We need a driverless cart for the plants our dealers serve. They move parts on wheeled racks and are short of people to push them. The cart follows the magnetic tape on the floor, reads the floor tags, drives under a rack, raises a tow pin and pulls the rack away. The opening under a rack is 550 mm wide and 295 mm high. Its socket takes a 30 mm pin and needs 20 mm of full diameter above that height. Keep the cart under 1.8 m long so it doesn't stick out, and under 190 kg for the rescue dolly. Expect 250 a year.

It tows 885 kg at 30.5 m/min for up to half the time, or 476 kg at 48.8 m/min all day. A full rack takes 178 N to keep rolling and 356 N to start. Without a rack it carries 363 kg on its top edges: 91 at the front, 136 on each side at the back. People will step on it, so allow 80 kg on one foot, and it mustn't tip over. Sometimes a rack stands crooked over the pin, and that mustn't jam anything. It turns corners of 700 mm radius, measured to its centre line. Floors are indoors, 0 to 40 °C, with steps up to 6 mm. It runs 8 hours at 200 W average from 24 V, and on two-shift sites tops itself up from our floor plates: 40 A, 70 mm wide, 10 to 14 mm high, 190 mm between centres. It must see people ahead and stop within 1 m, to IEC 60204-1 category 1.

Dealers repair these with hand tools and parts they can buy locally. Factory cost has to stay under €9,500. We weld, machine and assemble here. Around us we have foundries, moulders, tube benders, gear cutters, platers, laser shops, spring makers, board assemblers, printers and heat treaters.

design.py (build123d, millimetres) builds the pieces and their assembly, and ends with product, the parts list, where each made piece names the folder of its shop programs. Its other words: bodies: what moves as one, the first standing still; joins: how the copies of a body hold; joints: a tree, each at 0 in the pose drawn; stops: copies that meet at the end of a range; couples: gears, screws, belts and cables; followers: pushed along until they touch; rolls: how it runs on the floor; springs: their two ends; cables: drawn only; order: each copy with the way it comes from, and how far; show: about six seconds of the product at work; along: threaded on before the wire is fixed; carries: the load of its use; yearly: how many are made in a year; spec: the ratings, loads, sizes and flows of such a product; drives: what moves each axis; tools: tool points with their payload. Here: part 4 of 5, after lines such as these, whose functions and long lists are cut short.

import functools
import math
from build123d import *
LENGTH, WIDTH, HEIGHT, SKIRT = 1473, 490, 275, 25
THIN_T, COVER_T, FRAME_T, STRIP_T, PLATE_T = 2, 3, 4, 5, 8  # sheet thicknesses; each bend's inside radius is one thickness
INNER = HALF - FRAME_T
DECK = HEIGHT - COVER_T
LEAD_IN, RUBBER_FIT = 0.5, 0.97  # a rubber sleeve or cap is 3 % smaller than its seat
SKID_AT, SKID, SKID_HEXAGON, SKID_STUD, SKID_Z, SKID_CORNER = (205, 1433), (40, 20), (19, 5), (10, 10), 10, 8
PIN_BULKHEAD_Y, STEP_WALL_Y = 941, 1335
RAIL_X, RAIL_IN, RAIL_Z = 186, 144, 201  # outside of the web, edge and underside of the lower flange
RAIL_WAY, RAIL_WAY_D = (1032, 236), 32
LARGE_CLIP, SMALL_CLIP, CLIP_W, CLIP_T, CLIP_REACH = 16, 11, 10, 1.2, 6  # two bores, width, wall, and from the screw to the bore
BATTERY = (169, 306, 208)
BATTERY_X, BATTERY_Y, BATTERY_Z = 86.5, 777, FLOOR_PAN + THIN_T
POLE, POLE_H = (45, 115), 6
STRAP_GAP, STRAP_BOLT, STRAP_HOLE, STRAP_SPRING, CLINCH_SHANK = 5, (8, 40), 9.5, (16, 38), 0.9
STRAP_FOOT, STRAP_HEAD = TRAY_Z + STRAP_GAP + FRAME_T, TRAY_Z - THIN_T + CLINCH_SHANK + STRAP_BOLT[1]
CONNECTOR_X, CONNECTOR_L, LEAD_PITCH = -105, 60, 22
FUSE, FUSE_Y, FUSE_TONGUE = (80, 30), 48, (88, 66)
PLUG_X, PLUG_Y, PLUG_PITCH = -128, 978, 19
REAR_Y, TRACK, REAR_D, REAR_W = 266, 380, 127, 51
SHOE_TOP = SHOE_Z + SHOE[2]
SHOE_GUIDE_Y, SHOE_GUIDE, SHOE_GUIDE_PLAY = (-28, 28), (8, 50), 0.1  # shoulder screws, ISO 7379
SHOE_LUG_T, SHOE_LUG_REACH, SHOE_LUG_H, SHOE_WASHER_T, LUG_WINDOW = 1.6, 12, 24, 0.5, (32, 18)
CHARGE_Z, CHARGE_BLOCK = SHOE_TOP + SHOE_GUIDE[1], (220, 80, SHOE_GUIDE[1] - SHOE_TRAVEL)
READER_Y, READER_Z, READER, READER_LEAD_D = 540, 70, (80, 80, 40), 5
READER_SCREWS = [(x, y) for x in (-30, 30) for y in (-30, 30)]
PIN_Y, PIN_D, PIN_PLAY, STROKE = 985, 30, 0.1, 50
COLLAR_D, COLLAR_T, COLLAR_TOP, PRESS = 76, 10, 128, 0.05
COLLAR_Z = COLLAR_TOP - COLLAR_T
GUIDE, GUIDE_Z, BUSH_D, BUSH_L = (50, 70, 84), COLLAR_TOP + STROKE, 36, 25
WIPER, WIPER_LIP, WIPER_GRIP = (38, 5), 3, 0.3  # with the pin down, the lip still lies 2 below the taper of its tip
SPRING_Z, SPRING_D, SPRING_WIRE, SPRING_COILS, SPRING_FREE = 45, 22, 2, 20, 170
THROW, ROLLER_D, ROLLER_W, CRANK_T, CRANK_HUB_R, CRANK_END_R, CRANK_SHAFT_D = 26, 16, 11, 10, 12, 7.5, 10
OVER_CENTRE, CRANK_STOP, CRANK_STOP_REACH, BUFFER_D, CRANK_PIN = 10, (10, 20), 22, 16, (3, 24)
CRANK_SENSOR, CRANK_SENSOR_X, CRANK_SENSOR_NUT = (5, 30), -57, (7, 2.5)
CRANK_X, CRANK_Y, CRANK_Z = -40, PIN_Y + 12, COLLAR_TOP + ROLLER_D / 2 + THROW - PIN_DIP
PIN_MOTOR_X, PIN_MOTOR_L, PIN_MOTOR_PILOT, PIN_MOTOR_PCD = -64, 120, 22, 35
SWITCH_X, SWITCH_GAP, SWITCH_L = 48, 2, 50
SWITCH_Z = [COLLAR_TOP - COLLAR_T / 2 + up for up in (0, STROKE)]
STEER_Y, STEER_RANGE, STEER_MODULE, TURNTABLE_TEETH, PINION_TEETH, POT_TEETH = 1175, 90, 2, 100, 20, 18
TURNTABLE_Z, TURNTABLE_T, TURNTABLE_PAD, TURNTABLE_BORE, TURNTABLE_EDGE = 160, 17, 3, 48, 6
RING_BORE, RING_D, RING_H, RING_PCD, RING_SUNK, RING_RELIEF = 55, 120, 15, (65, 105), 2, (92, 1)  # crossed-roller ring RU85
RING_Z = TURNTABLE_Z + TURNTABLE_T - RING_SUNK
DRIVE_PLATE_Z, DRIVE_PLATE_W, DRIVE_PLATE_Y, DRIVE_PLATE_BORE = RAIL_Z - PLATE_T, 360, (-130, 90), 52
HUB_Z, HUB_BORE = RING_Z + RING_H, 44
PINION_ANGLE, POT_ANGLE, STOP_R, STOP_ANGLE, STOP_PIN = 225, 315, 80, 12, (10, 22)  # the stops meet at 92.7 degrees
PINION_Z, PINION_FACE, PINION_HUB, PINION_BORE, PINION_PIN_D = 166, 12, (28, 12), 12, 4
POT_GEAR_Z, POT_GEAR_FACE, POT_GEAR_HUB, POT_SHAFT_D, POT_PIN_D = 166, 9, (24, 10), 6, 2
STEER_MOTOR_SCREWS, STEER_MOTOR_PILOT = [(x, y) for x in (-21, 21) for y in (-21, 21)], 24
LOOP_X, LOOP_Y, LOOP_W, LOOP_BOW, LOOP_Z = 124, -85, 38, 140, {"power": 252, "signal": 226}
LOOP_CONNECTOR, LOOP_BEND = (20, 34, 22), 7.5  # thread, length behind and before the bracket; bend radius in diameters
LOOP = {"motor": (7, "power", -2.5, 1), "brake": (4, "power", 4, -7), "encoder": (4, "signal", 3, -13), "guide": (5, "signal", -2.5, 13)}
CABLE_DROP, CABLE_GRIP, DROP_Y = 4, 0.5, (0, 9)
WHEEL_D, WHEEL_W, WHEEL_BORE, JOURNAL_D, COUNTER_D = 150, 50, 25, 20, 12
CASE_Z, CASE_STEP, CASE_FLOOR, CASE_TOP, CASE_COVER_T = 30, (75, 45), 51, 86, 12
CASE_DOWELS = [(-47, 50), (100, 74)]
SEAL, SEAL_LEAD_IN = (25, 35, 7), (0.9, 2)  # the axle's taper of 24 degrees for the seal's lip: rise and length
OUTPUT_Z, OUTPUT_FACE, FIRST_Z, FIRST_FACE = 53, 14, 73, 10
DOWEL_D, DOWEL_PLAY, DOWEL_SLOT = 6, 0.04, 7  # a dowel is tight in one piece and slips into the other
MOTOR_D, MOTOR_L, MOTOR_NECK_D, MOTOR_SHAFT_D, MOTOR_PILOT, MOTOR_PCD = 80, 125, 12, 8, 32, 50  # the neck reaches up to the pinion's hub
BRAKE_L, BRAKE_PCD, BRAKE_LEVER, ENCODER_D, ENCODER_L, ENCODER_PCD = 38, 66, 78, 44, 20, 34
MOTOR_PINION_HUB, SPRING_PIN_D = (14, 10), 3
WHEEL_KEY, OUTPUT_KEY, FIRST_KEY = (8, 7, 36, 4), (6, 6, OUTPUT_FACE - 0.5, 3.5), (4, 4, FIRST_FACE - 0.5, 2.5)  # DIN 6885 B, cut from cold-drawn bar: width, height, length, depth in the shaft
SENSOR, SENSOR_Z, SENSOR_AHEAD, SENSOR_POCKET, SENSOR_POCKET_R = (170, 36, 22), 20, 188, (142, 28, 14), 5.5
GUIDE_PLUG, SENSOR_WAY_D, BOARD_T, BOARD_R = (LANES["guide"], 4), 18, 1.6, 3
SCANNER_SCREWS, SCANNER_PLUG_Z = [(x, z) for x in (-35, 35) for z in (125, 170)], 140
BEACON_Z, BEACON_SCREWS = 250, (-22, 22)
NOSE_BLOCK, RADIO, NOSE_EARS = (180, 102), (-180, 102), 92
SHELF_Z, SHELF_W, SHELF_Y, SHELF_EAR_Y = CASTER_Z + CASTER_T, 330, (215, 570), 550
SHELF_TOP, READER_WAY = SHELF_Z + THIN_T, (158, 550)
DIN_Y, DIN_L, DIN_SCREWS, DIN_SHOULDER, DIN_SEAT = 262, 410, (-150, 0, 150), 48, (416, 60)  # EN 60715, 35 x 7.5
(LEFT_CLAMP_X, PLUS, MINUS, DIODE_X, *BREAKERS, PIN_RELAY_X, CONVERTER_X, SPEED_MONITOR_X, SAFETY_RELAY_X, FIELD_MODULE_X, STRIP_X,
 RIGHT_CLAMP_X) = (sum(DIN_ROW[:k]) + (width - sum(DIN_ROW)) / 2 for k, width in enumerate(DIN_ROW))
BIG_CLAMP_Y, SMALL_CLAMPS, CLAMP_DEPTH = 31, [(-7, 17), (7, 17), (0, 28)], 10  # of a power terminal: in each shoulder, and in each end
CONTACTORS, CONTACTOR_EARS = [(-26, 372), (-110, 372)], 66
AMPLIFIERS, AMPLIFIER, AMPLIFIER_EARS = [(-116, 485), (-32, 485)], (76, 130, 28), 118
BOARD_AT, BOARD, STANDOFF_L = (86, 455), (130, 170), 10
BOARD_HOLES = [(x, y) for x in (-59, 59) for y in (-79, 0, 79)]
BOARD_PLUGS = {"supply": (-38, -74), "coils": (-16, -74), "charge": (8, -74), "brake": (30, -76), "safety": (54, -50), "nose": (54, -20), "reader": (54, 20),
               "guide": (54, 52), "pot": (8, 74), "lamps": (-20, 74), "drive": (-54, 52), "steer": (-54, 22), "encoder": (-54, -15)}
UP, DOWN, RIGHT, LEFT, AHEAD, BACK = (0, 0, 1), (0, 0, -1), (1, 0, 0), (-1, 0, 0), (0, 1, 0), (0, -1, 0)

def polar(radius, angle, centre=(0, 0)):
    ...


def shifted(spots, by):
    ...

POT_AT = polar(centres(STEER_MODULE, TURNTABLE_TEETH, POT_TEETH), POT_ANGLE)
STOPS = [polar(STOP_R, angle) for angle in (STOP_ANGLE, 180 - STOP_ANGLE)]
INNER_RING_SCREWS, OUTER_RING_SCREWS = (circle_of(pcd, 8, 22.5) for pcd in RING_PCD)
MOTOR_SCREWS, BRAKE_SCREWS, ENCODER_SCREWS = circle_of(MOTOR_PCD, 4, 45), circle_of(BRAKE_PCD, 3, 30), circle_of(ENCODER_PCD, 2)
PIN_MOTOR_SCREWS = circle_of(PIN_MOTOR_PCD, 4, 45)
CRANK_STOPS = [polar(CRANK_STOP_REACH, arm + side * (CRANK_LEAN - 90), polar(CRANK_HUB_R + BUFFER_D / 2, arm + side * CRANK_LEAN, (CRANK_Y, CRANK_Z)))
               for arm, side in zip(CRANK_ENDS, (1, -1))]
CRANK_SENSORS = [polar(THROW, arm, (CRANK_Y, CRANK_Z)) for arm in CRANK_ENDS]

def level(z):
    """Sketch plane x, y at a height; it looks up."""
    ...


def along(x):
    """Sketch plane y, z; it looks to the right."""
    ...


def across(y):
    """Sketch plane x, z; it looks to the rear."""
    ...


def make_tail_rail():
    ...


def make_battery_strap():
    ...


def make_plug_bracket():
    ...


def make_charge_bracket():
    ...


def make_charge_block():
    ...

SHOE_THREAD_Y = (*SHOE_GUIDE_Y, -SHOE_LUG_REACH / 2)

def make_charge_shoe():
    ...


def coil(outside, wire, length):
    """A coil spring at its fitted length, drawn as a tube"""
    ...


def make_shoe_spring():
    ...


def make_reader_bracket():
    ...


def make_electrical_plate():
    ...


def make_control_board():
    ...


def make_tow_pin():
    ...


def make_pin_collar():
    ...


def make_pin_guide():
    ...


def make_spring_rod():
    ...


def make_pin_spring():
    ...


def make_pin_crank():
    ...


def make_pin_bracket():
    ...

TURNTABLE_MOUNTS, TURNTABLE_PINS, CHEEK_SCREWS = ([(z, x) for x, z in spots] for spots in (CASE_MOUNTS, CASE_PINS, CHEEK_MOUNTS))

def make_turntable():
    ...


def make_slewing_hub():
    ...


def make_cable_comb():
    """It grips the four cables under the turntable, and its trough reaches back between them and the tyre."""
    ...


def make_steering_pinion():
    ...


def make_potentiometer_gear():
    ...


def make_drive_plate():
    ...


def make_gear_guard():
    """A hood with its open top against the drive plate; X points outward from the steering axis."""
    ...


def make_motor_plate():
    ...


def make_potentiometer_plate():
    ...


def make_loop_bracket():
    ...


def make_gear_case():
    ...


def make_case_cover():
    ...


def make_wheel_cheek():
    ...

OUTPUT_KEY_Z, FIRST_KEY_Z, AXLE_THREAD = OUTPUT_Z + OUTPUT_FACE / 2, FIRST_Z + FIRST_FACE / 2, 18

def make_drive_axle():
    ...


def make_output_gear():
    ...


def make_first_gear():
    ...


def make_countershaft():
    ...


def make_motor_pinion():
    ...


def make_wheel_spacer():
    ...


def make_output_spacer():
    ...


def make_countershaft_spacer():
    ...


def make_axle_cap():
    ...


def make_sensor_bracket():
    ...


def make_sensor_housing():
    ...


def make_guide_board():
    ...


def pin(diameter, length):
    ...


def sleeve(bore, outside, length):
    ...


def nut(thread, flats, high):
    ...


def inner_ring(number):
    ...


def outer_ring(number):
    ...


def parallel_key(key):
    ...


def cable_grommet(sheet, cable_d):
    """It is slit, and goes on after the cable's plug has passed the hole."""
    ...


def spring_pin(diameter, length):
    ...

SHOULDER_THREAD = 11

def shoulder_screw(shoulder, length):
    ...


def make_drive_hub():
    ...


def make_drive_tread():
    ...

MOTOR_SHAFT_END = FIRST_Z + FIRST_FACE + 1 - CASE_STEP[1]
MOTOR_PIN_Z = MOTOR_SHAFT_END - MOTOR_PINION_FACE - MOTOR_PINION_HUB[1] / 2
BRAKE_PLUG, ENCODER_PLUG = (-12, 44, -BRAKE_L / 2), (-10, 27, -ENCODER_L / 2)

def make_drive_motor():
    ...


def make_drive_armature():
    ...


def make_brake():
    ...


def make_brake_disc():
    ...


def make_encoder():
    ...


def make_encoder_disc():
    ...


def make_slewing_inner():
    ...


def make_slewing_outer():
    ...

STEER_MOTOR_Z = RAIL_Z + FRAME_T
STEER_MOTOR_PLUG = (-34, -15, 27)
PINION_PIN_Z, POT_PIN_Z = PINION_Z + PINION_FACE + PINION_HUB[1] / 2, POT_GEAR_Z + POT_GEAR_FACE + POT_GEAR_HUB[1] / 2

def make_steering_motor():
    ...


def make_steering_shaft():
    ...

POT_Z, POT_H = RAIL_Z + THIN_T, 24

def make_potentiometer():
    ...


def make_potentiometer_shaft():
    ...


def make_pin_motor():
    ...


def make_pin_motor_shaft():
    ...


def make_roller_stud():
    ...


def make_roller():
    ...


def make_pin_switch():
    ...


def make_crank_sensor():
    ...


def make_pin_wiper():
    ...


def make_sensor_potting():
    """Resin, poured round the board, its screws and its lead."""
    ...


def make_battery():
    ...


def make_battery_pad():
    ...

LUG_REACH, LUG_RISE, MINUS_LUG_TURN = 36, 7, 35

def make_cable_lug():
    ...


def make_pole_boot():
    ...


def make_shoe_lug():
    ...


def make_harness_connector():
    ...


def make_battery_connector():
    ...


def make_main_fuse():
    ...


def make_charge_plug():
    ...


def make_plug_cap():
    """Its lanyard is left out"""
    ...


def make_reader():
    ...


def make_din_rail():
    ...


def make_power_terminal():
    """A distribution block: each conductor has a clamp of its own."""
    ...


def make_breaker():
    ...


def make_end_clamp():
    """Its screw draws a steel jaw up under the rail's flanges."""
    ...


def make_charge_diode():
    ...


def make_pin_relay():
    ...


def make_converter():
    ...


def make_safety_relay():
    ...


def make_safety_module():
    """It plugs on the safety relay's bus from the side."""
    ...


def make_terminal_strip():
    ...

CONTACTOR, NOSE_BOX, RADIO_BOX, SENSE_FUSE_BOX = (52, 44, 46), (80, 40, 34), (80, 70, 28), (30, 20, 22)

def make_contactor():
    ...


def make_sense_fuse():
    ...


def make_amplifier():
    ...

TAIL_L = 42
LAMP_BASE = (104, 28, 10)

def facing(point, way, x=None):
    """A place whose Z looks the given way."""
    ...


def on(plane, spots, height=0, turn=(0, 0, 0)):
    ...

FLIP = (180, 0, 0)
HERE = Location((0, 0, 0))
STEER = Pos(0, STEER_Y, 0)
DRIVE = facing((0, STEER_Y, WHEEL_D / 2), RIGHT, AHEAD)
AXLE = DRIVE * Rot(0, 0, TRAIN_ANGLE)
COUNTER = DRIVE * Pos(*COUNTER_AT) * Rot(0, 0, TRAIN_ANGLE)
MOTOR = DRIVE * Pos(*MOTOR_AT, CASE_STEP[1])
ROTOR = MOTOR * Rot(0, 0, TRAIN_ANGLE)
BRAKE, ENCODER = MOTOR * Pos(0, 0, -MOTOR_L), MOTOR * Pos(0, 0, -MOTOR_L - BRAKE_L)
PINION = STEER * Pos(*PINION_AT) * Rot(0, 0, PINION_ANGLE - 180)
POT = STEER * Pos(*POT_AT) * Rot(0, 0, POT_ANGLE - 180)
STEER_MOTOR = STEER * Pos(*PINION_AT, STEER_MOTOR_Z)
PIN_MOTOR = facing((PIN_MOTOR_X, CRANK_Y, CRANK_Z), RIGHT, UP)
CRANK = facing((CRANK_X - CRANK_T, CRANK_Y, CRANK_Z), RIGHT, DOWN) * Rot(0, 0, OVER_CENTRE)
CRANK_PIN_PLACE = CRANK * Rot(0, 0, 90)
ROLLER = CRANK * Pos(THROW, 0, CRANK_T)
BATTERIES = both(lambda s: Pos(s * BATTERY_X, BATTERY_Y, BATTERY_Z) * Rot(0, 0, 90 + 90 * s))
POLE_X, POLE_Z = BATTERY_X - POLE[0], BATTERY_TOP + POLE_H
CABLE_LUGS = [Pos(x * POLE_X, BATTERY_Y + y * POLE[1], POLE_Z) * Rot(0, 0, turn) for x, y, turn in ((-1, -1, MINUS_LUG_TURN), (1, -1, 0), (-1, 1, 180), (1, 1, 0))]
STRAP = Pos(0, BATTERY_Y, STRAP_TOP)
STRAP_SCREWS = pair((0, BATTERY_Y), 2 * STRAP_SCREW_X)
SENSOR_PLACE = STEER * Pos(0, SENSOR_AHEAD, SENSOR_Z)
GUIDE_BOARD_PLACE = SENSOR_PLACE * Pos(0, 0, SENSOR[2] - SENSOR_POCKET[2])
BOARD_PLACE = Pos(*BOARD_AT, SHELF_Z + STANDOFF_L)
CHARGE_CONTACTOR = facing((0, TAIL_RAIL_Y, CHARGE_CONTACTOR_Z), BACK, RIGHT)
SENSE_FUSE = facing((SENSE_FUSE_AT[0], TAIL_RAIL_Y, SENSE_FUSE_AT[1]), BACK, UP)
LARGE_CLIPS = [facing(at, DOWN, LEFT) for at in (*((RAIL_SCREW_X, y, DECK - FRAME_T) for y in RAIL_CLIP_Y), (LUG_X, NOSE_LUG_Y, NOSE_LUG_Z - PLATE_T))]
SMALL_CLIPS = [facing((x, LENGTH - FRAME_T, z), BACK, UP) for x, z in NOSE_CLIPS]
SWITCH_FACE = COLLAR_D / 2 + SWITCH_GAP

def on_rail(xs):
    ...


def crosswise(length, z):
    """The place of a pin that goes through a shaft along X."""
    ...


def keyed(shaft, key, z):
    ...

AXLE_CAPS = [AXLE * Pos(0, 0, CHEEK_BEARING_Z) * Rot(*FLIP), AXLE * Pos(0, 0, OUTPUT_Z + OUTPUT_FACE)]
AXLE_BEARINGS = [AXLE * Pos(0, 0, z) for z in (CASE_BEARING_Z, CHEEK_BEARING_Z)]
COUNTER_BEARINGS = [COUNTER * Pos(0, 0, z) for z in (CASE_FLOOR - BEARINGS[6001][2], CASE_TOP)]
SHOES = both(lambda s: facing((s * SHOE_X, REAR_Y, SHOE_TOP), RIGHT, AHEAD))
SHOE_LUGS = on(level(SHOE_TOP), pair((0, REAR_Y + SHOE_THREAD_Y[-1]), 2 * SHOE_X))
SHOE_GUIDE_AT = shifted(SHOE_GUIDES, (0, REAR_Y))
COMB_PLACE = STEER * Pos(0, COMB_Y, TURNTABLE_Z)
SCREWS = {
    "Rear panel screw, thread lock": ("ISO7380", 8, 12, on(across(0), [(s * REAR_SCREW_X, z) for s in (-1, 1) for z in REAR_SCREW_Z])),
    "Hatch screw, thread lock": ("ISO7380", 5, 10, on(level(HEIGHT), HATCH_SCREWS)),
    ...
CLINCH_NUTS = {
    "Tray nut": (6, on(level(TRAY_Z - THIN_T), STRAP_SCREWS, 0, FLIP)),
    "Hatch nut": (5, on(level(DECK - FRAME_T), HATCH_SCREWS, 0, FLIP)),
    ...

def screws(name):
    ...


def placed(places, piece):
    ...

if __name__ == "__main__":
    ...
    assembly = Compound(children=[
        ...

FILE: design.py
        Pos(0, REAR_Y, 0) * make_charge_bracket(),  # Charge bracket-1
        Pos(0, REAR_Y, CHARGE_Z - CHARGE_BLOCK[2]) * make_charge_block(),  # Charge block-1
        *placed(SHOES, make_charge_shoe()),  # Charge shoe
        *placed(on(level(CHARGE_Z), SHOE_GUIDE_AT), shoulder_screw(*SHOE_GUIDE)),  # Shoe guide, thread lock
        *placed(on(level(SHOE_TOP), SHOE_GUIDE_AT), make_shoe_spring()),  # Shoe spring
        *placed(SHOE_LUGS, make_shoe_lug()),  # Shoe lug
        *placed([at * Pos(0, 0, SHOE_LUG_T) for at in SHOE_LUGS], sleeve(6.4, 12, SHOE_WASHER_T)),  # Shoe washer
        HERE * make_tail_rail(),  # Tail rail-1
        CHARGE_CONTACTOR * make_contactor(),  # Charge contactor-1
        SENSE_FUSE * make_sense_fuse(),  # Sense fuse-1
        Pos(0, READER_Y, 0) * make_reader_bracket(),  # Reader bracket-1
        Pos(0, READER_Y, READER_Z) * make_reader(),  # Transponder reader-1
        Pos(0, PIN_Y, GUIDE_Z) * make_pin_guide(),  # Pin guide-1
        *placed([Pos(0, PIN_Y, z) for z in (GUIDE_Z, GUIDE_Z + GUIDE[2] - WIPER[1] - BUSH_L)], sleeve(PIN_D, BUSH_D + PRESS, BUSH_L)),  # Pin bush
        Pos(0, PIN_Y, GUIDE_Z + GUIDE[2] - WIPER[1]) * make_pin_wiper(),  # Pin wiper-1
        Pos(0, PIN_Y, COLLAR_Z) * make_tow_pin(),  # Tow pin-1
        Pos(0, PIN_Y, COLLAR_Z) * make_pin_collar(),  # Pin collar-1
        Pos(0, PIN_Y, SPRING_Z) * make_pin_spring(),  # Pin spring-1
        Pos(0, PIN_Y, SPRING_Z) * make_spring_rod(),  # Spring rod-1
        Pos(0, PIN_BULKHEAD_Y, 0) * make_pin_bracket(),  # Pin bracket-1
        PIN_MOTOR * make_pin_motor(),  # Pin motor-1
        CRANK_PIN_PLACE * Pos(0, 0, PIN_MOTOR_X - CRANK_X + CRANK_T) * make_pin_motor_shaft(),  # Pin motor shaft-1
        CRANK * make_pin_crank(),  # Pin crank-1
        CRANK_PIN_PLACE * crosswise(CRANK_PIN[1], CRANK_T / 2) * spring_pin(*CRANK_PIN),  # Crank spring pin-1
        *placed(on(along(PIN_MOTOR_X + COVER_T), CRANK_STOPS), sleeve(6, *CRANK_STOP)),  # Crank stop
        *placed(on(along(PIN_MOTOR_X + COVER_T), CRANK_STOPS), sleeve(RUBBER_FIT * CRANK_STOP[0], BUFFER_D, CRANK_STOP[1])),  # Stop buffer
        *placed(on(along(CRANK_SENSOR_X), CRANK_SENSORS, 0, FLIP), make_crank_sensor()),  # Crank sensor
        *placed([at for x in (PIN_MOTOR_X - CRANK_SENSOR_NUT[1], PIN_MOTOR_X + COVER_T) for at in on(along(x), CRANK_SENSORS)], nut(CRANK_SENSOR[0], *CRANK_SENSOR_NUT)),  # Crank sensor nut
        ROLLER * make_roller_stud(),  # Roller stud-1
        ROLLER * make_roller(),  # Crank roller-1
        CRANK * Pos(THROW, 0, 0) * Rot(*FLIP) * nut(6, 10, 5.2),  # Roller nut, thread lock-1
        *placed([facing((SWITCH_FACE, PIN_Y, z), RIGHT) for z in SWITCH_Z], make_pin_switch()),  # Pin sensor
        *placed([facing((x, PIN_Y, z), RIGHT) for x in (SWITCH_X - 4, SWITCH_X + COVER_T) for z in SWITCH_Z], nut(12, 17, 4)),  # Sensor nut
        Pos(0, PIN_BULKHEAD_Y, 0) * make_plug_bracket(),  # Plug bracket-1
        Pos(0, PLUG_Y, 0) * make_charge_plug(),  # Manual charge plug-1
        Pos(0, PLUG_Y, 0) * make_plug_cap(),  # Plug cap-1
        STEER * Pos(0, 0, DRIVE_PLATE_Z) * make_drive_plate(),  # Drive plate-1
        *placed([STEER * Pos(0, 0, DRIVE_PLATE_Z) * Rot(0, 0, angle) for angle in (PINION_ANGLE, POT_ANGLE)], make_gear_guard()),  # Gear guard
        STEER * Pos(0, 0, RING_Z) * make_slewing_outer(),  # Slewing bearing outer ring-1
        STEER * Pos(0, 0, RING_Z) * make_slewing_inner(),  # Slewing bearing inner ring-1
        STEER * Pos(0, 0, TURNTABLE_Z) * make_turntable(),  # Turntable gear-1

        STEER * Pos(0, 0, HUB_Z) * make_slewing_hub(),  # Slewing hub-1
        *placed(on(STEER, STOPS, RAIL_Z, FLIP), pin(*STOP_PIN)),  # Stop pin
        COMB_PLACE * make_cable_comb(),  # Cable comb-1
        STEER_MOTOR * Pos(0, 0, -FRAME_T) * make_motor_plate(),  # Motor plate-1
        STEER_MOTOR * make_steering_motor(),  # Steering motor-1
        PINION * Pos(0, 0, STEER_MOTOR_Z) * make_steering_shaft(),  # Steering motor shaft-1
        PINION * Pos(0, 0, PINION_Z) * make_steering_pinion(),  # Steering pinion-1
        PINION * crosswise(PINION_HUB[0], PINION_PIN_Z) * spring_pin(PINION_PIN_D, PINION_HUB[0]),  # Pinion spring pin-1
        STEER * Pos(*POT_AT, RAIL_Z) * make_potentiometer_plate(),  # Potentiometer plate-1
        STEER * Pos(*POT_AT, POT_Z) * make_potentiometer(),  # Potentiometer-1
        POT * Pos(0, 0, POT_Z) * make_potentiometer_shaft(),  # Potentiometer shaft-1
        POT * Pos(0, 0, RAIL_Z) * Rot(*FLIP) * nut(10, 13, 2.5),  # Potentiometer nut-1
        POT * Pos(0, 0, POT_GEAR_Z) * make_potentiometer_gear(),  # Potentiometer gear-1
        POT * crosswise(POT_GEAR_HUB[0], POT_PIN_Z) * spring_pin(POT_PIN_D, POT_GEAR_HUB[0]),  # Gear spring pin-1
        STEER * Pos(0, 0, RAIL_Z) * make_loop_bracket(),  # Loop bracket-1
        DRIVE * make_gear_case(),  # Gear case-1
        DRIVE * Pos(0, 0, CASE_TOP) * make_case_cover(),  # Case cover-1
        DRIVE * make_wheel_cheek(),  # Wheel cheek-1
        *placed(on(DRIVE, CASE_DOWELS, CASE_TOP - 8), pin(DOWEL_D, 16)),  # Case dowel
        *placed(on(STEER, TURNTABLE_PINS, TURNTABLE_Z - 8), pin(DOWEL_D, 16)),  # Turntable dowel
        DRIVE * Pos(0, 0, CASE_Z) * sleeve(*SEAL),  # Shaft seal-1
        *placed(AXLE_BEARINGS, inner_ring(6004)),  # Axle bearing inner ring
        *placed(AXLE_BEARINGS, outer_ring(6004)),  # Axle bearing outer ring
        AXLE * make_drive_axle(),  # Drive axle-1
        AXLE * keyed(WHEEL_BORE, WHEEL_KEY, 0) * parallel_key(WHEEL_KEY),  # Wheel key-1
        AXLE * make_drive_hub(),  # Drive wheel hub-1
        AXLE * make_drive_tread(),  # Drive tyre-1
        AXLE * Pos(0, 0, -WHEEL_W / 2) * Rot(*FLIP) * make_wheel_spacer(),  # Wheel spacer-1
        AXLE * Pos(0, 0, CASE_FLOOR) * make_output_spacer(),  # Output spacer-1
        AXLE * keyed(JOURNAL_D, OUTPUT_KEY, OUTPUT_KEY_Z) * parallel_key(OUTPUT_KEY),  # Output key-1
        AXLE * Pos(0, 0, OUTPUT_Z) * make_output_gear(),  # Output gear-1
        *placed(AXLE_CAPS, make_axle_cap()),  # Axle cap
        *placed(COUNTER_BEARINGS, inner_ring(6001)),  # Counter bearing inner ring
        *placed(COUNTER_BEARINGS, outer_ring(6001)),  # Counter bearing outer ring
        COUNTER * make_countershaft(),  # Countershaft-1
        COUNTER * keyed(COUNTER_D, FIRST_KEY, FIRST_KEY_Z) * parallel_key(FIRST_KEY),  # First key-1
        COUNTER * Pos(0, 0, FIRST_Z) * make_first_gear(),  # First gear-1
        COUNTER * Pos(0, 0, FIRST_Z + FIRST_FACE) * make_countershaft_spacer(),  # Countershaft spacer-1
        MOTOR * make_drive_motor(),  # Drive motor-1
        ROTOR * make_drive_armature(),  # Drive armature-1
        ROTOR * Pos(0, 0, MOTOR_SHAFT_END) * Rot(*FLIP) * make_motor_pinion(),  # Motor pinion-1
        ROTOR * crosswise(MOTOR_PINION_HUB[0], MOTOR_PIN_Z) * spring_pin(SPRING_PIN_D, MOTOR_PINION_HUB[0]),  # Spring pin-1
        BRAKE * make_brake(),  # Brake-1
        BRAKE * make_brake_disc(),  # Brake disc-1
        ENCODER * make_encoder(),  # Encoder-1
        ENCODER * make_encoder_disc(),  # Encoder disc-1
        STEER * make_sensor_bracket(),  # Sensor bracket-1
        SENSOR_PLACE * Pos(*GUIDE_PLUG, SENSOR[2] + COVER_T) * cable_grommet(COVER_T, LOOP["guide"][0]),  # Sensor grommet-1
        SENSOR_PLACE * make_sensor_housing(),  # Guide sensor housing-1
        GUIDE_BOARD_PLACE * make_guide_board(),  # Guide sensor board-1
        GUIDE_BOARD_PLACE * make_sensor_potting(),  # Sensor potting-1
        Pos(0, 0, SHELF_Z) * make_electrical_plate(),  # Electrical plate-1
        *placed(on(level(SHELF_Z), shifted(BOARD_HOLES, BOARD_AT)), sleeve(3, 4.2, STANDOFF_L)),  # Standoff
        Pos(*READER_WAY, SHELF_TOP) * cable_grommet(THIN_T, READER_LEAD_D),  # Reader grommet-1
        BOARD_PLACE * make_control_board(),  # Control board-1
        Pos(0, DIN_Y, SHELF_TOP) * make_din_rail(),  # DIN rail-1
        *placed(on_rail((LEFT_CLAMP_X, RIGHT_CLAMP_X)), make_end_clamp()),  # End clamp
        *placed(on_rail((PLUS, MINUS)), make_power_terminal()),  # Power terminal
        Pos(DIODE_X, DIN_Y, SHELF_TOP) * make_charge_diode(),  # Charge diode-1
        *placed(on_rail(BREAKERS), make_breaker()),  # Circuit breaker
        Pos(PIN_RELAY_X, DIN_Y, SHELF_TOP) * make_pin_relay(),  # Pin relay-1
        Pos(CONVERTER_X, DIN_Y, SHELF_TOP) * make_converter(),  # Converter-1
        Pos(SAFETY_RELAY_X, DIN_Y, SHELF_TOP) * make_safety_relay(),  # Safety relay-1
        Pos(SPEED_MONITOR_X, DIN_Y, SHELF_TOP) * make_safety_module(),  # Speed monitor-1
        Pos(FIELD_MODULE_X, DIN_Y, SHELF_TOP) * make_safety_module(),  # Field module-1
        Pos(STRIP_X, DIN_Y, SHELF_TOP) * make_terminal_strip(),  # Terminal strip-1
        *placed(on(level(SHELF_TOP), CONTACTORS), make_contactor()),  # Motor contactor
        *placed(on(level(SHELF_TOP), AMPLIFIERS), make_amplifier()),  # Motor amplifier
        *placed(BATTERIES, make_battery()),  # Battery
        *placed(CABLE_LUGS, make_cable_lug()),  # Cable lug
        *placed(CABLE_LUGS, make_pole_boot()),  # Pole boot
        Pos(0, BATTERY_Y, 0) * make_battery_strap(),  # Battery strap-1
        *placed(on(level(STRAP_FOOT), STRAP_SCREWS), coil(STRAP_SPRING[0], 3.7, STRAP_HEAD - STRAP_FOOT)),  # Strap spring
        *placed(on(level(STRAP_HEAD), STRAP_SCREWS), shoulder_screw(*STRAP_BOLT)),  # Strap screw, thread lock
        STRAP * Pos(0, 0, -FRAME_T) * make_battery_pad(),  # Battery pad-1
        STRAP * Pos(CONNECTOR_X, 0, 0) * make_harness_connector(),  # Harness connector-1
        STRAP * Pos(CONNECTOR_X, 0, 0) * make_battery_connector(),  # Battery connector-1
        STRAP * Pos(0, FUSE_Y, 0) * make_main_fuse(),  # Main fuse-1
        *screws("Rear panel screw, thread lock"),  # Rear panel screw, thread lock
        *screws("Hatch screw, thread lock"),  # Hatch screw, thread lock
        *screws("Tail rail screw, thread lock"),  # Tail rail screw, thread lock
        *screws("Cover screw, thread lock"),  # Cover screw, thread lock
        *screws("Door screw, thread lock"),  # Door screw, thread lock
        *screws("Lamp screw"),  # Lamp screw
        *screws("Panel screw, thread lock"),  # Panel screw, thread lock
        *screws("Screen screw"),  # Screen screw
        *screws("Pendant screw"),  # Pendant screw
        *screws("Clip screw, thread lock"),  # Clip screw, thread lock
        *screws("Upper guard screw, thread lock"),  # Upper guard screw, thread lock
        *screws("Lower guard screw, thread lock"),  # Lower guard screw, thread lock
        *screws("Scanner screw, thread lock"),  # Scanner screw, thread lock
        *screws("Light screw"),  # Light screw
        *screws("Nose box screw"),  # Nose box screw
        *screws("Fork screw, thread lock"),  # Fork screw, thread lock
        *screws("Charge bracket screw, thread lock"),  # Charge bracket screw, thread lock
        *screws("Charge block screw, thread lock"),  # Charge block screw, thread lock
        *screws("Shoe screw"),  # Shoe screw
        *screws("Charge contactor screw"),  # Charge contactor screw
        *screws("Sense fuse screw"),  # Sense fuse screw
        *screws("Reader screw"),  # Reader screw
        *screws("Reader bracket screw, thread lock"),  # Reader bracket screw, thread lock
        *screws("Guide screw, thread lock"),  # Guide screw, thread lock
        *screws("Pin bracket screw, thread lock"),  # Pin bracket screw, thread lock
        *screws("Rod screw, thread lock"),  # Rod screw, thread lock
        *screws("Pin motor screw, thread lock"),  # Pin motor screw, thread lock
        *screws("Crank stop screw, thread lock"),  # Crank stop screw, thread lock
        *screws("Plug bracket screw, thread lock"),  # Plug bracket screw, thread lock
        *screws("Plug screw"),  # Plug screw
        *screws("Drive plate screw, thread lock"),  # Drive plate screw, thread lock
        *screws("Inner ring screw, thread lock"),  # Inner ring screw, thread lock
        *screws("Outer ring screw, thread lock"),  # Outer ring screw, thread lock
        *screws("Turntable screw, thread lock"),  # Turntable screw, thread lock
        *screws("Cheek screw, thread lock"),  # Cheek screw, thread lock
        *screws("Comb screw, thread lock"),  # Comb screw, thread lock
        *screws("Stop screw, thread lock"),  # Stop screw, thread lock
        *screws("Gear guard screw, thread lock"),  # Gear guard screw, thread lock
        *screws("Steering motor screw, thread lock"),  # Steering motor screw, thread lock
        *screws("Motor plate screw, thread lock"),  # Motor plate screw, thread lock
        *screws("Potentiometer plate screw, thread lock"),  # Potentiometer plate screw, thread lock
        *screws("Loop bracket screw, thread lock"),  # Loop bracket screw, thread lock
        *screws("Case screw, thread lock"),  # Case screw, thread lock
        *screws("Drive motor screw, thread lock"),  # Drive motor screw, thread lock
        *screws("Brake screw, thread lock"),  # Brake screw, thread lock
        *screws("Encoder screw, thread lock"),  # Encoder screw, thread lock
        *screws("Axle screw, thread lock"),  # Axle screw, thread lock
        *screws("Sensor bracket screw, thread lock"),  # Sensor bracket screw, thread lock
        *screws("Sensor screw"),  # Sensor screw
        *screws("Guide board screw"),  # Guide board screw
        *screws("Control board screw"),  # Control board screw
        *screws("Electrical plate screw, thread lock"),  # Electrical plate screw, thread lock
        *screws("DIN rail screw, thread lock"),  # DIN rail screw, thread lock
        *screws("Device screw"),  # Device screw
        *screws("Connector screw"),  # Connector screw
        *screws("Pole screw"),  # Pole screw
    ])


def made(folder, finish=None, material="mild steel S235"):
    return {"folder": folder, "material": material, "finish": finish or WHITE}


def bought(name, finish, grams=None, material=None, threads=()):
    given = {"bought": name, "finish": finish, "grams": grams, "material": material, "threads": list(threads)}
    return {key: value for key, value in given.items() if value}


PITCH = {3: 0.5, 4: 0.7, 5: 0.8, 6: 1, 8: 1.25, 10: 1.5, 12: 1.75}


def tapped(plane, spots, size, depth, pitch=None):
    return [{"male": False, "d": size, "pitch": pitch or PITCH[size], "from": list(plane.from_local_coords((u, v, 0))), "to": list(plane.from_local_coords((u, v, -depth)))} for u, v in spots]


def threaded(size, z0, z1, pitch=None):
    return [{"male": True, "d": size, "pitch": pitch or PITCH[size], "from": [0, 0, z0], "to": [0, 0, z1]}]


WHITE, DARK, DOOR, ZINC = "#e4e3e6 paint", "#46474d paint", "#2f292e paint", "zinc steel"
BARREL = threaded(22, 0, -12, 1.5)
DRIVE_MOTOR = "permanent-magnet DC motor 24 V 140 W at 3300 rpm, 3800 unloaded; 0.41 N m full-time, 0.56 N m at half duty, 1.1 N m starting; shaft 12 with an end of 8; with suppression capacitors"
STEERING_MOTOR = "DC worm gear motor 24 V 30 W, 4.5 N m at 50 rpm, with suppression capacitors"
PIN_GEARMOTOR = "DC planetary gear motor 24 V 20 W, 5 N m at 20 rpm, 10 N m for a moment, with suppression capacitors"
BRAKE_UNIT, ENCODER_UNIT = "spring-applied brake 24 V 11 W, 3 N m, with a hand release that springs back", "safety encoder 5 V, sine and cosine, 128 periods, PL d"
SLEWING, POT_UNIT, FOLLOWER = "sealed crossed-roller slewing bearing RU85, 55 x 120 x 15", "ten-turn potentiometer 10 k", "cam follower KR16"
DRIVE_WHEEL, REAR_WHEEL = "drive wheel 150 x 50, polyurethane on iron, keyed bore 25", "wheel 127 x 51, solid elastomer on aluminium"
SCANNER, SCREEN_UNIT, BEACON = "safety laser scanner 24 V 6 W, 180 degrees, 2.8 m, eight field sets, warning output", "colour touch screen 3.5 inch, 24 V 5 W", "amber LED warning light 24 V 2 W"

PIECES = {
    **{name: made(name.lower().replace(" ", "_")) for name in (
        "Left wall", "Right wall", "Rear post", "Short door strip", "Long door strip", "Lug", "Skid plate", "Panel ledge", "Rear bulkhead", "Pin bulkhead",
        "Battery tray", "Left rail", "Right rail", "Step wall", "Front plate", "Caster plate", "Rear panel", "Rear hatch", "Middle cover",
        "Front cover", "Cover rib", "Control panel", "Upper guard", "Lower guard", "Tail rail")},
    **{name: made(name.lower().replace(" ", "_"), ZINC) for name in (
        "Fork half", "Charge bracket", "Pin bracket", "Plug bracket", "Battery strap", "Drive plate", "Motor plate", "Potentiometer plate",
        "Loop bracket", "Pin crank")},
    **{name: made(name.lower().replace(" ", "_"), DOOR) for name in ("Rear door", "Left front door", "Right front door")},
    **{name: made(name.lower().replace(" ", "_"), "blackened steel", "free-cutting steel 11SMnPb30") for name in (
        "Hub spacer", "Fork spacer", "Wheel spacer", "Output spacer", "Countershaft spacer", "Axle cap", "Spring rod", "Pin collar", "Slewing hub")},
    **{name: made(name.lower().replace(" ", "_"), "steel", "case-hardening steel 16MnCr5") for name in ("Output gear", "First gear", "Countershaft", "Motor pinion")},
    **{name: made(name.lower().replace(" ", "_"), "blackened steel", "steel C45") for name in ("Turntable gear", "Steering pinion", "Drive axle")},
    **{name: made(name.lower().replace(" ", "_"), "aluminium", "aluminium 6061-T6") for name in ("Gear case", "Case cover", "Wheel cheek", "Pin guide")},
    **{name: made(name.lower().replace(" ", "_"), "aluminium", "aluminium 5052-H32") for name in ("Reader bracket", "Sensor bracket")},
    **{name: made(name.lower().replace(" ", "_"), "green plastic", "FR4") for name in ("Control board", "Guide sensor board")},
    "Battery cover": made("battery_cover", DARK),
    "Electrical plate": made("electrical_plate", ZINC, "galvanised steel DX51D"),
    "Potentiometer gear": made("potentiometer_gear", "black plastic", "acetal (POM)"),
    "Guide sensor housing": made("guide_sensor_housing", "black plastic", "ABS"),
    "Cable comb": made("cable_comb", "grey plastic", "PA12"),
    "Gear guard": made("gear_guard", "grey plastic", "PA12"),
    "Charge block": made("charge_block", "#5a3a26 plastic", "phenolic laminate"),
    "Charge shoe": made("charge_shoe", "copper", "copper"),
    "Tow pin": made("tow_pin", "chrome", "alloy steel 42CrMo4"),
    "Pin spring": made("pin_spring", "stainless steel", "stainless steel 304"),
    "Shoe spring": made("shoe_spring", "stainless steel", "stainless steel 304"),
    **{name: {"bought": f"{standard} M{size}x{length}"} for name, (standard, size, length, _) in SCREWS.items()},
    "Door screw, thread lock": bought("ISO7380 M5x8", "blackened steel"),
    "Rear panel screw, thread lock": bought("ISO7380 M8x12", ZINC),
    **{f"{name} screw, thread lock": bought("ISO7380 M5x10", ZINC) for name in ("Hatch", "Tail rail")},
    "Lamp screw": bought("ISO7380 M4x20", "blackened steel"),
    "Lamp nut": {"bought": "ISO10511 M4"},
    "Cover screw, thread lock": bought("ISO10642 M4x10", WHITE),
    **{name: {"bought": f"CLINCH M{thread}"} for name, (thread, _) in CLINCH_NUTS.items()},
    "Roller nut, thread lock": {"bought": "ISO4032 M6"},
    "Shoe washer": {"bought": "DIN137 M6"},
    **{f"{name}, thread lock": bought(f"shoulder screw ISO 7379 {shoulder} x {length}", "stainless steel", material="stainless steel 304", threads=threaded(6, -length, -length - SHOULDER_THREAD))
       for name, (shoulder, length) in (("Shoe guide", SHOE_GUIDE), ("Strap screw", STRAP_BOLT))},
    "Strap spring": bought("die spring ISO 10243, medium, {} outside, free length {}, 34 N/mm".format(*STRAP_SPRING), "blue paint", 17, "spring steel"),
    "Crank stop": bought("round threaded spacer M6, {} x {}".format(*CRANK_STOP), ZINC, material="steel", threads=tapped(level(CRANK_STOP[1]), [(0, 0)], 6, CRANK_STOP[1])),
    "Stop buffer": bought(f"polyurethane tube spring {BUFFER_D} x {CRANK_STOP[0]} x {CRANK_STOP[1]}, 90 Shore A", "#b5651d rubber", 3, "TPU"),
    "Skid, thread lock": bought("glide foot {} x {}, nylon on a steel core, stud M10, 10 kN".format(*SKID), "black plastic", 55, "PA6", threaded(SKID_STUD[0], 0, SKID_STUD[1])),
    **{f"{name} cable clip": bought(f"nylon P-clip for a bundle of {bore}", "black plastic", material="PA6") for name, bore in (("Large", LARGE_CLIP), ("Small", SMALL_CLIP))},
    "Stop pin": {"bought": "ISO2338 {}x{}".format(*STOP_PIN)},
    "Cover stud": bought("STUD M5x12", DARK),
    "Standoff": {"bought": f"STANDOFF M3x{STANDOFF_L}"},
    "Case dowel": {"bought": "ISO2338 6x16"},
    "Turntable dowel": {"bought": "ISO2338 6x16"},
    "Axle nut": {"bought": "ISO7040 M12"},
    "Axle bolt": bought("hexagon bolt ISO 4014 M12 x 100, 8.8", ZINC, 100, "steel", threaded(12, -70, -100)),
    **{name: bought("spring pin ISO 8752 {} x {}".format(*size), "blackened steel", material="spring steel") for name, size in (
        ("Spring pin", (SPRING_PIN_D, MOTOR_PINION_HUB[0])), ("Crank spring pin", CRANK_PIN), ("Pinion spring pin", (PINION_PIN_D, PINION_HUB[0])),
        ("Gear spring pin", (POT_PIN_D, POT_GEAR_HUB[0])))},
    **{f"{name} key": bought("parallel key DIN 6885 B {} x {} x {}".format(*key), "steel", material="steel C45") for name, key in (("Wheel", WHEEL_KEY), ("Output", OUTPUT_KEY), ("First", FIRST_KEY))},
    **{f"{name} bearing {ring} ring": {"bought": f"BEARING {number}"} for name, number in (("Rear", 6201), ("Axle", 6004), ("Counter", 6001)) for ring in ("inner", "outer")},
    "Shaft seal": bought("radial shaft seal 25 x 35 x 7", "black rubber", 6, "rubber NBR"),
    "Pin bush": bought("sintered bronze bush 30 x 36 x 25", "bronze", 55, "sintered bronze"),
    "Pin wiper": bought("steel-cased rod wiper 30 x 38 x 5, 8 over the lip", "black rubber", 6, "rubber NBR"),
    "Rear grommet": bought("grommet 42 for 4 mm sheet", "black rubber", material="rubber EPDM"),
    "Front grommet": bought("grommet 42 for 8 mm plate", "black rubber", material="rubber EPDM"),
    "Small grommet": bought("grommet 32 for 4 mm sheet", "black rubber", material="rubber EPDM"),
    "Hub liner": bought("snap-in bush 44 for a 15 mm wall", "black plastic", material="PA6"),
    "Loop connector": bought("keyed circular connector M17, panel socket and plug: 4 poles of 20 A, or 17 for signals", "nickel", 60, "brass", threaded(LOOP_CONNECTOR[0], 0, -12, 1)),
    "Loop connector nut": bought("ring nut M20 x 1", "nickel", material="brass", threads=tapped(level(4), [(0, 0)], LOOP_CONNECTOR[0], 4, 1)),
    "Reader grommet": bought("slit grommet 18 for a 5 mm cable and 2 mm sheet", "black rubber", material="rubber EPDM"),
    "Sensor grommet": bought("slit grommet 18 for a 5 mm cable and 3 mm sheet", "black rubber", material="rubber EPDM"),
    "Sensor potting": bought("soft two-part polyurethane potting resin", "black rubber", 40, "TPU"),
    "Plug cap": bought("rubber dust cap with lanyard, for the 50 A connector", "black rubber", material="rubber EPDM"),
    "Battery pad": bought("self-adhesive rubber strip 50 x 3", "black rubber", material="rubber EPDM"),
    "Pole boot": bought("rubber boot for a battery terminal", "black rubber", material="rubber EPDM"),
    "Slewing bearing inner ring": bought(SLEWING, "steel", 380, "bearing steel 100Cr6", tapped(level(RING_H), INNER_RING_SCREWS, 5, RING_H)),
    "Slewing bearing outer ring": bought(SLEWING, "steel", 620, "bearing steel 100Cr6"),
    "Drive wheel hub": bought(DRIVE_WHEEL, "grey paint", 1950, "cast iron"),
    "Drive tyre": bought(DRIVE_WHEEL, "#b5651d rubber", 330, "TPU"),
    "Rear wheel hub": bought(REAR_WHEEL, "aluminium", 480, "aluminium A356"),
    "Rear tyre": bought(REAR_WHEEL, "#3a3a3c rubber", 290, "TPU"),
    "Drive motor": bought(DRIVE_MOTOR, "black paint", 1900, "steel", tapped(level(0), MOTOR_SCREWS, 5, 10) + tapped(level(-MOTOR_L).reverse(), [(x, -y) for x, y in BRAKE_SCREWS], 4, 10)),
    "Drive armature": bought(DRIVE_MOTOR, "steel", 900, "steel"),
    "Brake": bought(BRAKE_UNIT, ZINC, 730, "steel", tapped(level(-BRAKE_L).reverse(), ENCODER_SCREWS, 3, 8)),
    "Brake disc": bought(BRAKE_UNIT, "blackened steel", 70, "steel"),
    "Encoder": bought(ENCODER_UNIT, "black plastic", 30, "PBT-GF30"),
    "Encoder disc": bought(ENCODER_UNIT, "aluminium", 5, "aluminium"),
    "Steering motor": bought(STEERING_MOTOR, "dark grey paint", 1300, "aluminium A380", tapped(level(0).reverse(), STEER_MOTOR_SCREWS, 5, 12)),
    "Steering motor shaft": bought(STEERING_MOTOR, "steel", 70, "steel"),
    "Potentiometer": bought(POT_UNIT, "blue plastic", 22, threads=threaded(10, 0, -9, 0.75)),
    "Potentiometer shaft": bought(POT_UNIT, "stainless steel", 10, "stainless steel 304"),
    "Potentiometer nut": bought("panel nut M10 x 0.75", "nickel", material="brass", threads=tapped(level(2.5), [(0, 0)], 10, 2.5, 0.75)),
    "Pin motor": bought(PIN_GEARMOTOR, ZINC, 720, "steel", tapped(level(0), PIN_MOTOR_SCREWS, 4, 9)),
    "Pin motor shaft": bought(PIN_GEARMOTOR, "steel", 29, "steel"),
    "Roller stud": bought(FOLLOWER, "steel", 8, "bearing steel 100Cr6", threaded(6, -8, -16)),
    "Crank roller": bought(FOLLOWER, "steel", 11, "bearing steel 100Cr6"),
    "Pin sensor": bought("inductive safety sensor M12, 24 V, 4 mm range, two safe outputs, PL d", "nickel", 30, "brass", threaded(12, 0, SWITCH_L - 8, 1)),
    "Sensor nut": bought("sensor nut M12 x 1", "nickel", material="brass", threads=tapped(level(4), [(0, 0)], 12, 4, 1)),
    "Crank sensor": bought("inductive proximity sensor M5, 24 V, 1.5 mm range", "stainless steel", 4, "stainless steel 304", threaded(CRANK_SENSOR[0], 0, CRANK_SENSOR[1] - 4, 0.5)),
    "Crank sensor nut": bought("sensor nut M5 x 0.5", "nickel", material="brass", threads=tapped(level(CRANK_SENSOR_NUT[1]), [(0, 0)], CRANK_SENSOR[0], CRANK_SENSOR_NUT[1], 0.5)),
    "Battery": bought("AGM lead-acid battery 12 V 105 Ah, group 27", "#3b3d42 plastic", 27500, "ABS", tapped(level(BATTERY[2] + POLE_H), [(POLE[0], s * POLE[1]) for s in (-1, 1)], 8, 14)),
    "Cable lug": bought("crimp cable lug 25 mm2 for M8", "tin", 14, "copper"),
    "Shoe lug": bought("angled crimp cable lug 16 mm2 for M6", "tin", 9, "copper"),
    "Harness connector": bought("battery connector 120 A, two poles, fixed half", "red plastic", 80, "PC"),
    "Battery connector": bought("battery connector 120 A, two poles, free half", "red plastic", 80, "PC"),
    "Main fuse": bought("covered fuse holder with 100 A 32 V fuse", "black plastic", 90, "PA6-GF30"),
    "Sense fuse": bought("covered fuse holder with 1 A 32 V blade fuse", "black plastic", 15, "PA6"),
    "Manual charge plug": bought("charging connector 50 A, two poles", "grey plastic", 40, "PC"),
    "Transponder reader": bought("RFID transponder reader 24 V 2 W, RS-485", "yellow plastic", 280, "PBT-GF30", tapped(level(0), READER_SCREWS, 5, 12)),
    "DIN rail": bought("top-hat rail EN 60715, 35 x 7.5", ZINC, 136, "steel"),
    "End clamp": bought("screw end clamp for EN 60715 rail", "grey plastic", 15, "PA6"),
    "Charge diode": bought("ideal-diode module 24 V 40 A", "grey plastic", 200, "PC"),
    "Power terminal": bought("rail distribution block 125 A, two clamps of 35 mm2 and six of 16 mm2", "grey plastic", 150, "PA6"),
    "Circuit breaker": bought("DC circuit breaker 60 V: main 32 A, controls 6 A, drives 20 A, pin 4 A", "white plastic", 115, "PA6"),
    "Pin relay": bought("electronic reversing relay 24 V 6 A, with two limit inputs, dynamic braking, current cut-off and signal", "grey plastic", 110, "PA6"),
    "Converter": bought("DC-DC converter 24 V to regulated 24 V, 60 W, with remote on input and cut-out at 21 V", "light grey plastic", 280, "PC"),
    "Safety relay": bought("configurable safety relay 24 V, PL e: 20 inputs, four outputs of 2 A with off-delay, monitored and automatic reset, feedback loop", "yellow plastic", 300, "PC"),
    "Speed monitor": bought("speed module for the safety relay, 24 V: one sine and cosine encoder, speed steps, ramp and standstill, pulse output", "yellow plastic", 120, "PC"),
    "Field module": bought("output module for the safety relay, 24 V: eight safe outputs of 0.5 A", "yellow plastic", 120, "PC"),
    "Terminal strip": bought("12 two-tier push-in rail terminals 2.5 mm2", "grey plastic", 180, "PA6"),
    "Motor contactor": bought("DC contactor 24 V 50 A, with mirror contact and coil suppressor", "black plastic", 300, "PA6-GF30"),
    "Charge contactor": bought("DC contactor 24 V 100 A, with auxiliary contact", "black plastic", 400, "PA6-GF30"),
    "Motor amplifier": bought("four-quadrant PWM motor amplifier 24 V, 12 A, 25 A peak, with set current limits and I2t model, inrush limiter, current and fault outputs", "#27407a paint", 280, "aluminium"),
    "Nose terminals": bought("distribution block, 24 push-in terminals", "grey plastic", 120, "PA6"),
    "Radio module": bought("wireless LAN radio module 24 V 3 W with two antenna sockets", "grey plastic", 200, "PC"),
    "Laser scanner": bought(SCANNER, "#f0cb14 paint", 1100, "aluminium A380", tapped(across(0), SCANNER_SCREWS, 5, 11)),
    "Scanner window": bought(SCANNER, "black plastic", 100, "PC"),
    "Touch screen": bought(SCREEN_UNIT, "#b9b8be plastic", 300, "ABS"),
    "Screen glass": bought(SCREEN_UNIT, "#4c5068 plastic", 20, "glass"),
    "Start button": bought("push button 22 mm, 24 V, two make contacts", "#1f9d62 plastic", 25, "PA6", BARREL),
    "Halt button": bought("push button 22 mm, 24 V, one break contact", "#d8343c plastic", 25, "PA6", BARREL),
    "Emergency stop button": bought("emergency stop button 22 mm, 24 V, two break contacts", "#d0202c plastic", 45, "PA6", BARREL),
    "Selector switch": bought("selector switch 22 mm, 24 V, two positions: off, on", "black plastic", 30, "PA6", BARREL),
    "Horn": bought("panel horn 22 mm, 24 V 1 W", "black plastic", 35, "PC", BARREL),
    "Pendant socket": bought("keyed pendant socket with flange, 8 poles", "black plastic", 25, "PA6"),
    "Legend plate": bought("legend plate for a 22 mm device", "#dcdcde plastic", material="ABS"),
    "Emergency stop plate": bought("yellow backing plate for a 22 mm emergency stop", "#f0cb14 plastic", material="ABS"),
    "Antenna": bought("panel antenna 2.4 GHz", "white plastic", 60, "ASA", BARREL),
    "Blanking plug": bought("blanking plug 22 mm", "#dcdcde plastic", 6, "PA6", BARREL),
    "Panel nut": bought("ring nut M22 x 1.5", "black plastic", 3, "PA6-GF30", tapped(level(6), [(0, 0)], 22, 6, 1.5)),
    "Warning light": bought(BEACON, "#c0601c plastic", 50, "PC", tapped(across(0), [(x, 0) for x in BEACON_SCREWS], 4, 9)),
    "Warning light cap": bought(BEACON, "black plastic", 15, "PC"),
    "Left side lamp": bought("LED side lamp 24 V 1 W, clear lens", "#dedbd8 plastic", 40, "PC"),
    "Right side lamp": bought("LED side lamp 24 V 1 W, amber lens", "#e8901c plastic", 40, "PC"),
}


# Harness
# One cable may hold several cores. Its plugs, and the ties that bundle it with its neighbours, are left out

def cable(d, colour, *corners, moving=None):
    """A cable along straight runs with bends of a little over three diameters; a fourth number is that corner's own.
    moving names a body, and the corner from which the cable is on it."""
    spots, bends = [Vector(c[:3]) for c in corners], [c[3] if len(c) > 3 else 3.1 for c in corners]
    ways = [(b - a).normalized() for a, b in zip(spots, spots[1:])]
    body = lambda k: moving[0] if moving and k >= moving[1] % len(spots) else "frame"
    through = [(body(0), spots[0], ways[0])]
    for k, (before, after) in enumerate(zip(ways, ways[1:]), 1):
        reach = bends[k] * d * math.tan(math.radians(before.get_angle(after)) / 2)
        through += [(body(k), spots[k] - before * reach, before), (body(k), spots[k] + after * reach, after)]
    through.append((body(len(spots)), spots[-1], ways[-1]))
    apart = [row for row, last in zip(through, [None, *through]) if last is None or (row[1] - last[1]).length > 1]
    return {"d": d, "finish": f"{colour} rubber", "through": [[name, [round(v, 2) for v in at], [round(v, 3) for v in way]] for name, at, way in apart]}


def over(spot, z):
    return spot[0], spot[1], z


def drop(spot, z):
    """The last two corners of a cable that comes down on a terminal from a height."""
    return over(spot, z), spot


def jumper(d, colour, start, end, z):
    return cable(d, colour, start, over(start, z), *drop(end, z))


def plug(name, dx=0, dy=0):
    return BOARD_AT[0] + BOARD_PLUGS[name][0] + dx, BOARD_AT[1] + BOARD_PLUGS[name][1] + dy, SHELF_Z + STANDOFF_L + BOARD_T


def terminal(x, dy):
    return x, DIN_Y + dy, SHELF_TOP + DIN_SHOULDER


def amplifier(number, dx, dy):
    return AMPLIFIERS[number][0] + dx, AMPLIFIERS[number][1] + dy, SHELF_TOP + AMPLIFIER[2]


def big_clamp(block, side):
    return block, DIN_Y + side * BIG_CLAMP_Y, SHELF_TOP + DIN_SHOULDER - CLAMP_DEPTH


def small_clamp(block, side, number, y):
    """The first two corners of a lead that leaves the end of a power terminal and runs straight to y."""
    x, z = block + SMALL_CLAMPS[number][0], SHELF_TOP + SMALL_CLAMPS[number][1]
    return (x, DIN_Y + side * (40 - CLAMP_DEPTH), z), (x, y, z)


def climb(y, low, high, spot):
    """The last corners of a lead that rises at y and comes down on a terminal."""
    return (spot[0], y, low), (spot[0], y, high), *drop(spot, high)


def contactor(number, dx, dy):
    return CONTACTORS[number][0] + dx, CONTACTORS[number][1] + dy, SHELF_TOP + CONTACTOR[2]


def tail(place, depth=TAIL_L):
    """The first two corners of a lead that leaves a device under the control panel."""
    return [tuple((place * Pos(0, 0, -down)).position) for down in (depth, depth + 18)]


def nose_terminal(dx, y=LENGTH - FRAME_T - 26):
    return NOSE_BLOCK[0] + dx, y, NOSE_BLOCK[1] + NOSE_BOX[1] / 2


def in_clip(place, bore, d, angle):
    """Where a lead lies against a clip's bore, at an angle from the side away from the screw."""
    x, z = polar((bore - d) / 2, angle, (bore / 2 + CLIP_REACH, bore / 2 + CLIP_T))
    return (place * Pos(x, 0, z)).position


def to_nose(d, colour, start, side, angle, *end):
    """One cable from the corners in start along the right wall (x and z in side), and through the three large clips."""
    first, second, third = (in_clip(place, LARGE_CLIP, d, angle) for place in LARGE_CLIPS)
    bend, ahead = BUNDLE_BEND / d, (first.Z - DECK) / 2
    return cable(d, colour, *start, (side[0], start[-1][1], side[1]), *past_strap(*side), (side[0], RAIL_Y + 18, side[1], bend), (first.X, first.Y - 18, first.Z, bend),
                 (second.X, second.Y + 30 + ahead, second.Z, bend), (third.X, third.Y - 34 + ahead, third.Z, bend), *end)


def to_scanner(d, angle, turn, drop_y, x):
    """The last corners of a scanner lead: down from the wall's clip, through the lower clips on the front plate, and up into the scanner's plug."""
    wall, lane = in_clip(LARGE_CLIPS[-1], LARGE_CLIP, d, angle), in_clip(SMALL_CLIPS[-1], SMALL_CLIP, d, turn)
    return (wall.X, drop_y, wall.Z), (wall.X, drop_y + 14, lane.Z), (wall.X, lane.Y, lane.Z), (x, lane.Y, lane.Z), (x, lane.Y, SCANNER_PLUG_Z - 8)


def across_nose(d, colour, start, angle, x0, x1, z):
    """One lead from the corners in start to x0, through the upper clips on the front plate to x1, and down to a box."""
    lane = in_clip(SMALL_CLIPS[0], SMALL_CLIP, d, angle)
    return cable(d, colour, *start, (x0, lane.Y, lane.Z), *drop((x1, lane.Y, z), lane.Z))


def motor_socket(unit, mouth):
    return tuple((unit * Pos(*mouth)).position)


def past_strap(x, z):
    """The corners of a cable along a wall, where it bows out round the spring of the battery strap."""
    return [(x + math.copysign(out, x), BATTERY_Y + y, z) for out, y in ((0, -125), (10, -30), (10, 30), (0, 125))]

def loop_cables(name, colour, start, side, y, *end):
    """One cable from the corners in start along a wall (x and z in side) and across at y to its loop connector.
    A second, of torsion-rated robot cable, from there round the bow, down the slewing bearing's bore and through the comb."""
    (d, connector, rise, lane), (wall, high), (_, behind, before) = LOOP[name], side, LOOP_CONNECTOR
    z, bow, (upper, lower) = LOOP_Z[connector] + rise, STEER_Y + LOOP_BOW, DROP_Y
    free = [(LOOP_X, STEER_Y + LOOP_Y + before, z), (LOOP_X, bow, z, LOOP_BEND), (lane, bow, z, LOOP_BEND), (lane, STEER_Y + upper, z, LOOP_BEND)]
    return [cable(d, colour, *start, (wall, start[-1][1], high), *past_strap(wall, high), (wall, y, high), (LOOP_X, y, z), (LOOP_X, STEER_Y + LOOP_Y - behind, z)),
            cable(d, colour, *free, (lane, STEER_Y + lower, UNDER_GEAR), *end, moving=("turntable", len(free)))]


UNDER_GEAR, LEAD_Z, LAMP_X = TURNTABLE_Z - CABLE_DROP, POLE_Z + LUG_RISE, INNER - LAMP_BASE[2] / 2
REAR_POLE_Y, FRONT_POLE_Y = BATTERY_Y - POLE[1], BATTERY_Y + POLE[1]
MINUS_Y, PLUS_Y = BATTERY_Y - LEAD_PITCH / 2, BATTERY_Y + LEAD_PITCH / 2
LOW_CLAMP, HIGH_CLAMP = (SHELF_TOP + z for _, z in SMALL_CLAMPS[1:])
MAIN, CONTROLS, DRIVES, PIN_FEED = BREAKERS
RAIL_Y, FUSE_LEAD_Y = RAIL_WAY[0], BATTERY_Y + FUSE_Y
MINUS_LUG = polar(LUG_REACH, MINUS_LUG_TURN, (-POLE_X, REAR_POLE_Y))
SHOE_LEAD = (REAR_Y + SHOE_THREAD_Y[-1] + SHOE_LUG_REACH, SHOE_TOP + SHOE_LUG_H)
STEER_SOCKET = tuple((STEER_MOTOR * Pos(*STEER_MOTOR_PLUG)).position)
POT_SOCKET = (POT_AT[0], STEER_Y + POT_AT[1] - 14, POT_Z + POT_H / 2)
GUIDE_SOCKET = tuple((GUIDE_BOARD_PLACE * Pos(*GUIDE_PLUG, BOARD_T)).position)
BRAKE_SOCKET, ENCODER_SOCKET = motor_socket(BRAKE, BRAKE_PLUG), motor_socket(ENCODER, ENCODER_PLUG)
RADIO_TOP, NOSE_TOP, NOSE_FACE = RADIO[1] + RADIO_BOX[1] / 2, NOSE_BLOCK[1] + NOSE_BOX[1] / 2, LENGTH - FRAME_T - NOSE_BOX[2]
BUNDLE_BEND, IN_BUNDLE = 30, {"trunk": 20, "e-stop": -90, "scanner": 200, "field": 130}
TRUNK_AT, STOP_LEAD_AT = (in_clip(LARGE_CLIPS[-1], LARGE_CLIP, d, IN_BUNDLE[name]) for d, name in ((9, "trunk"), (5, "e-stop")))
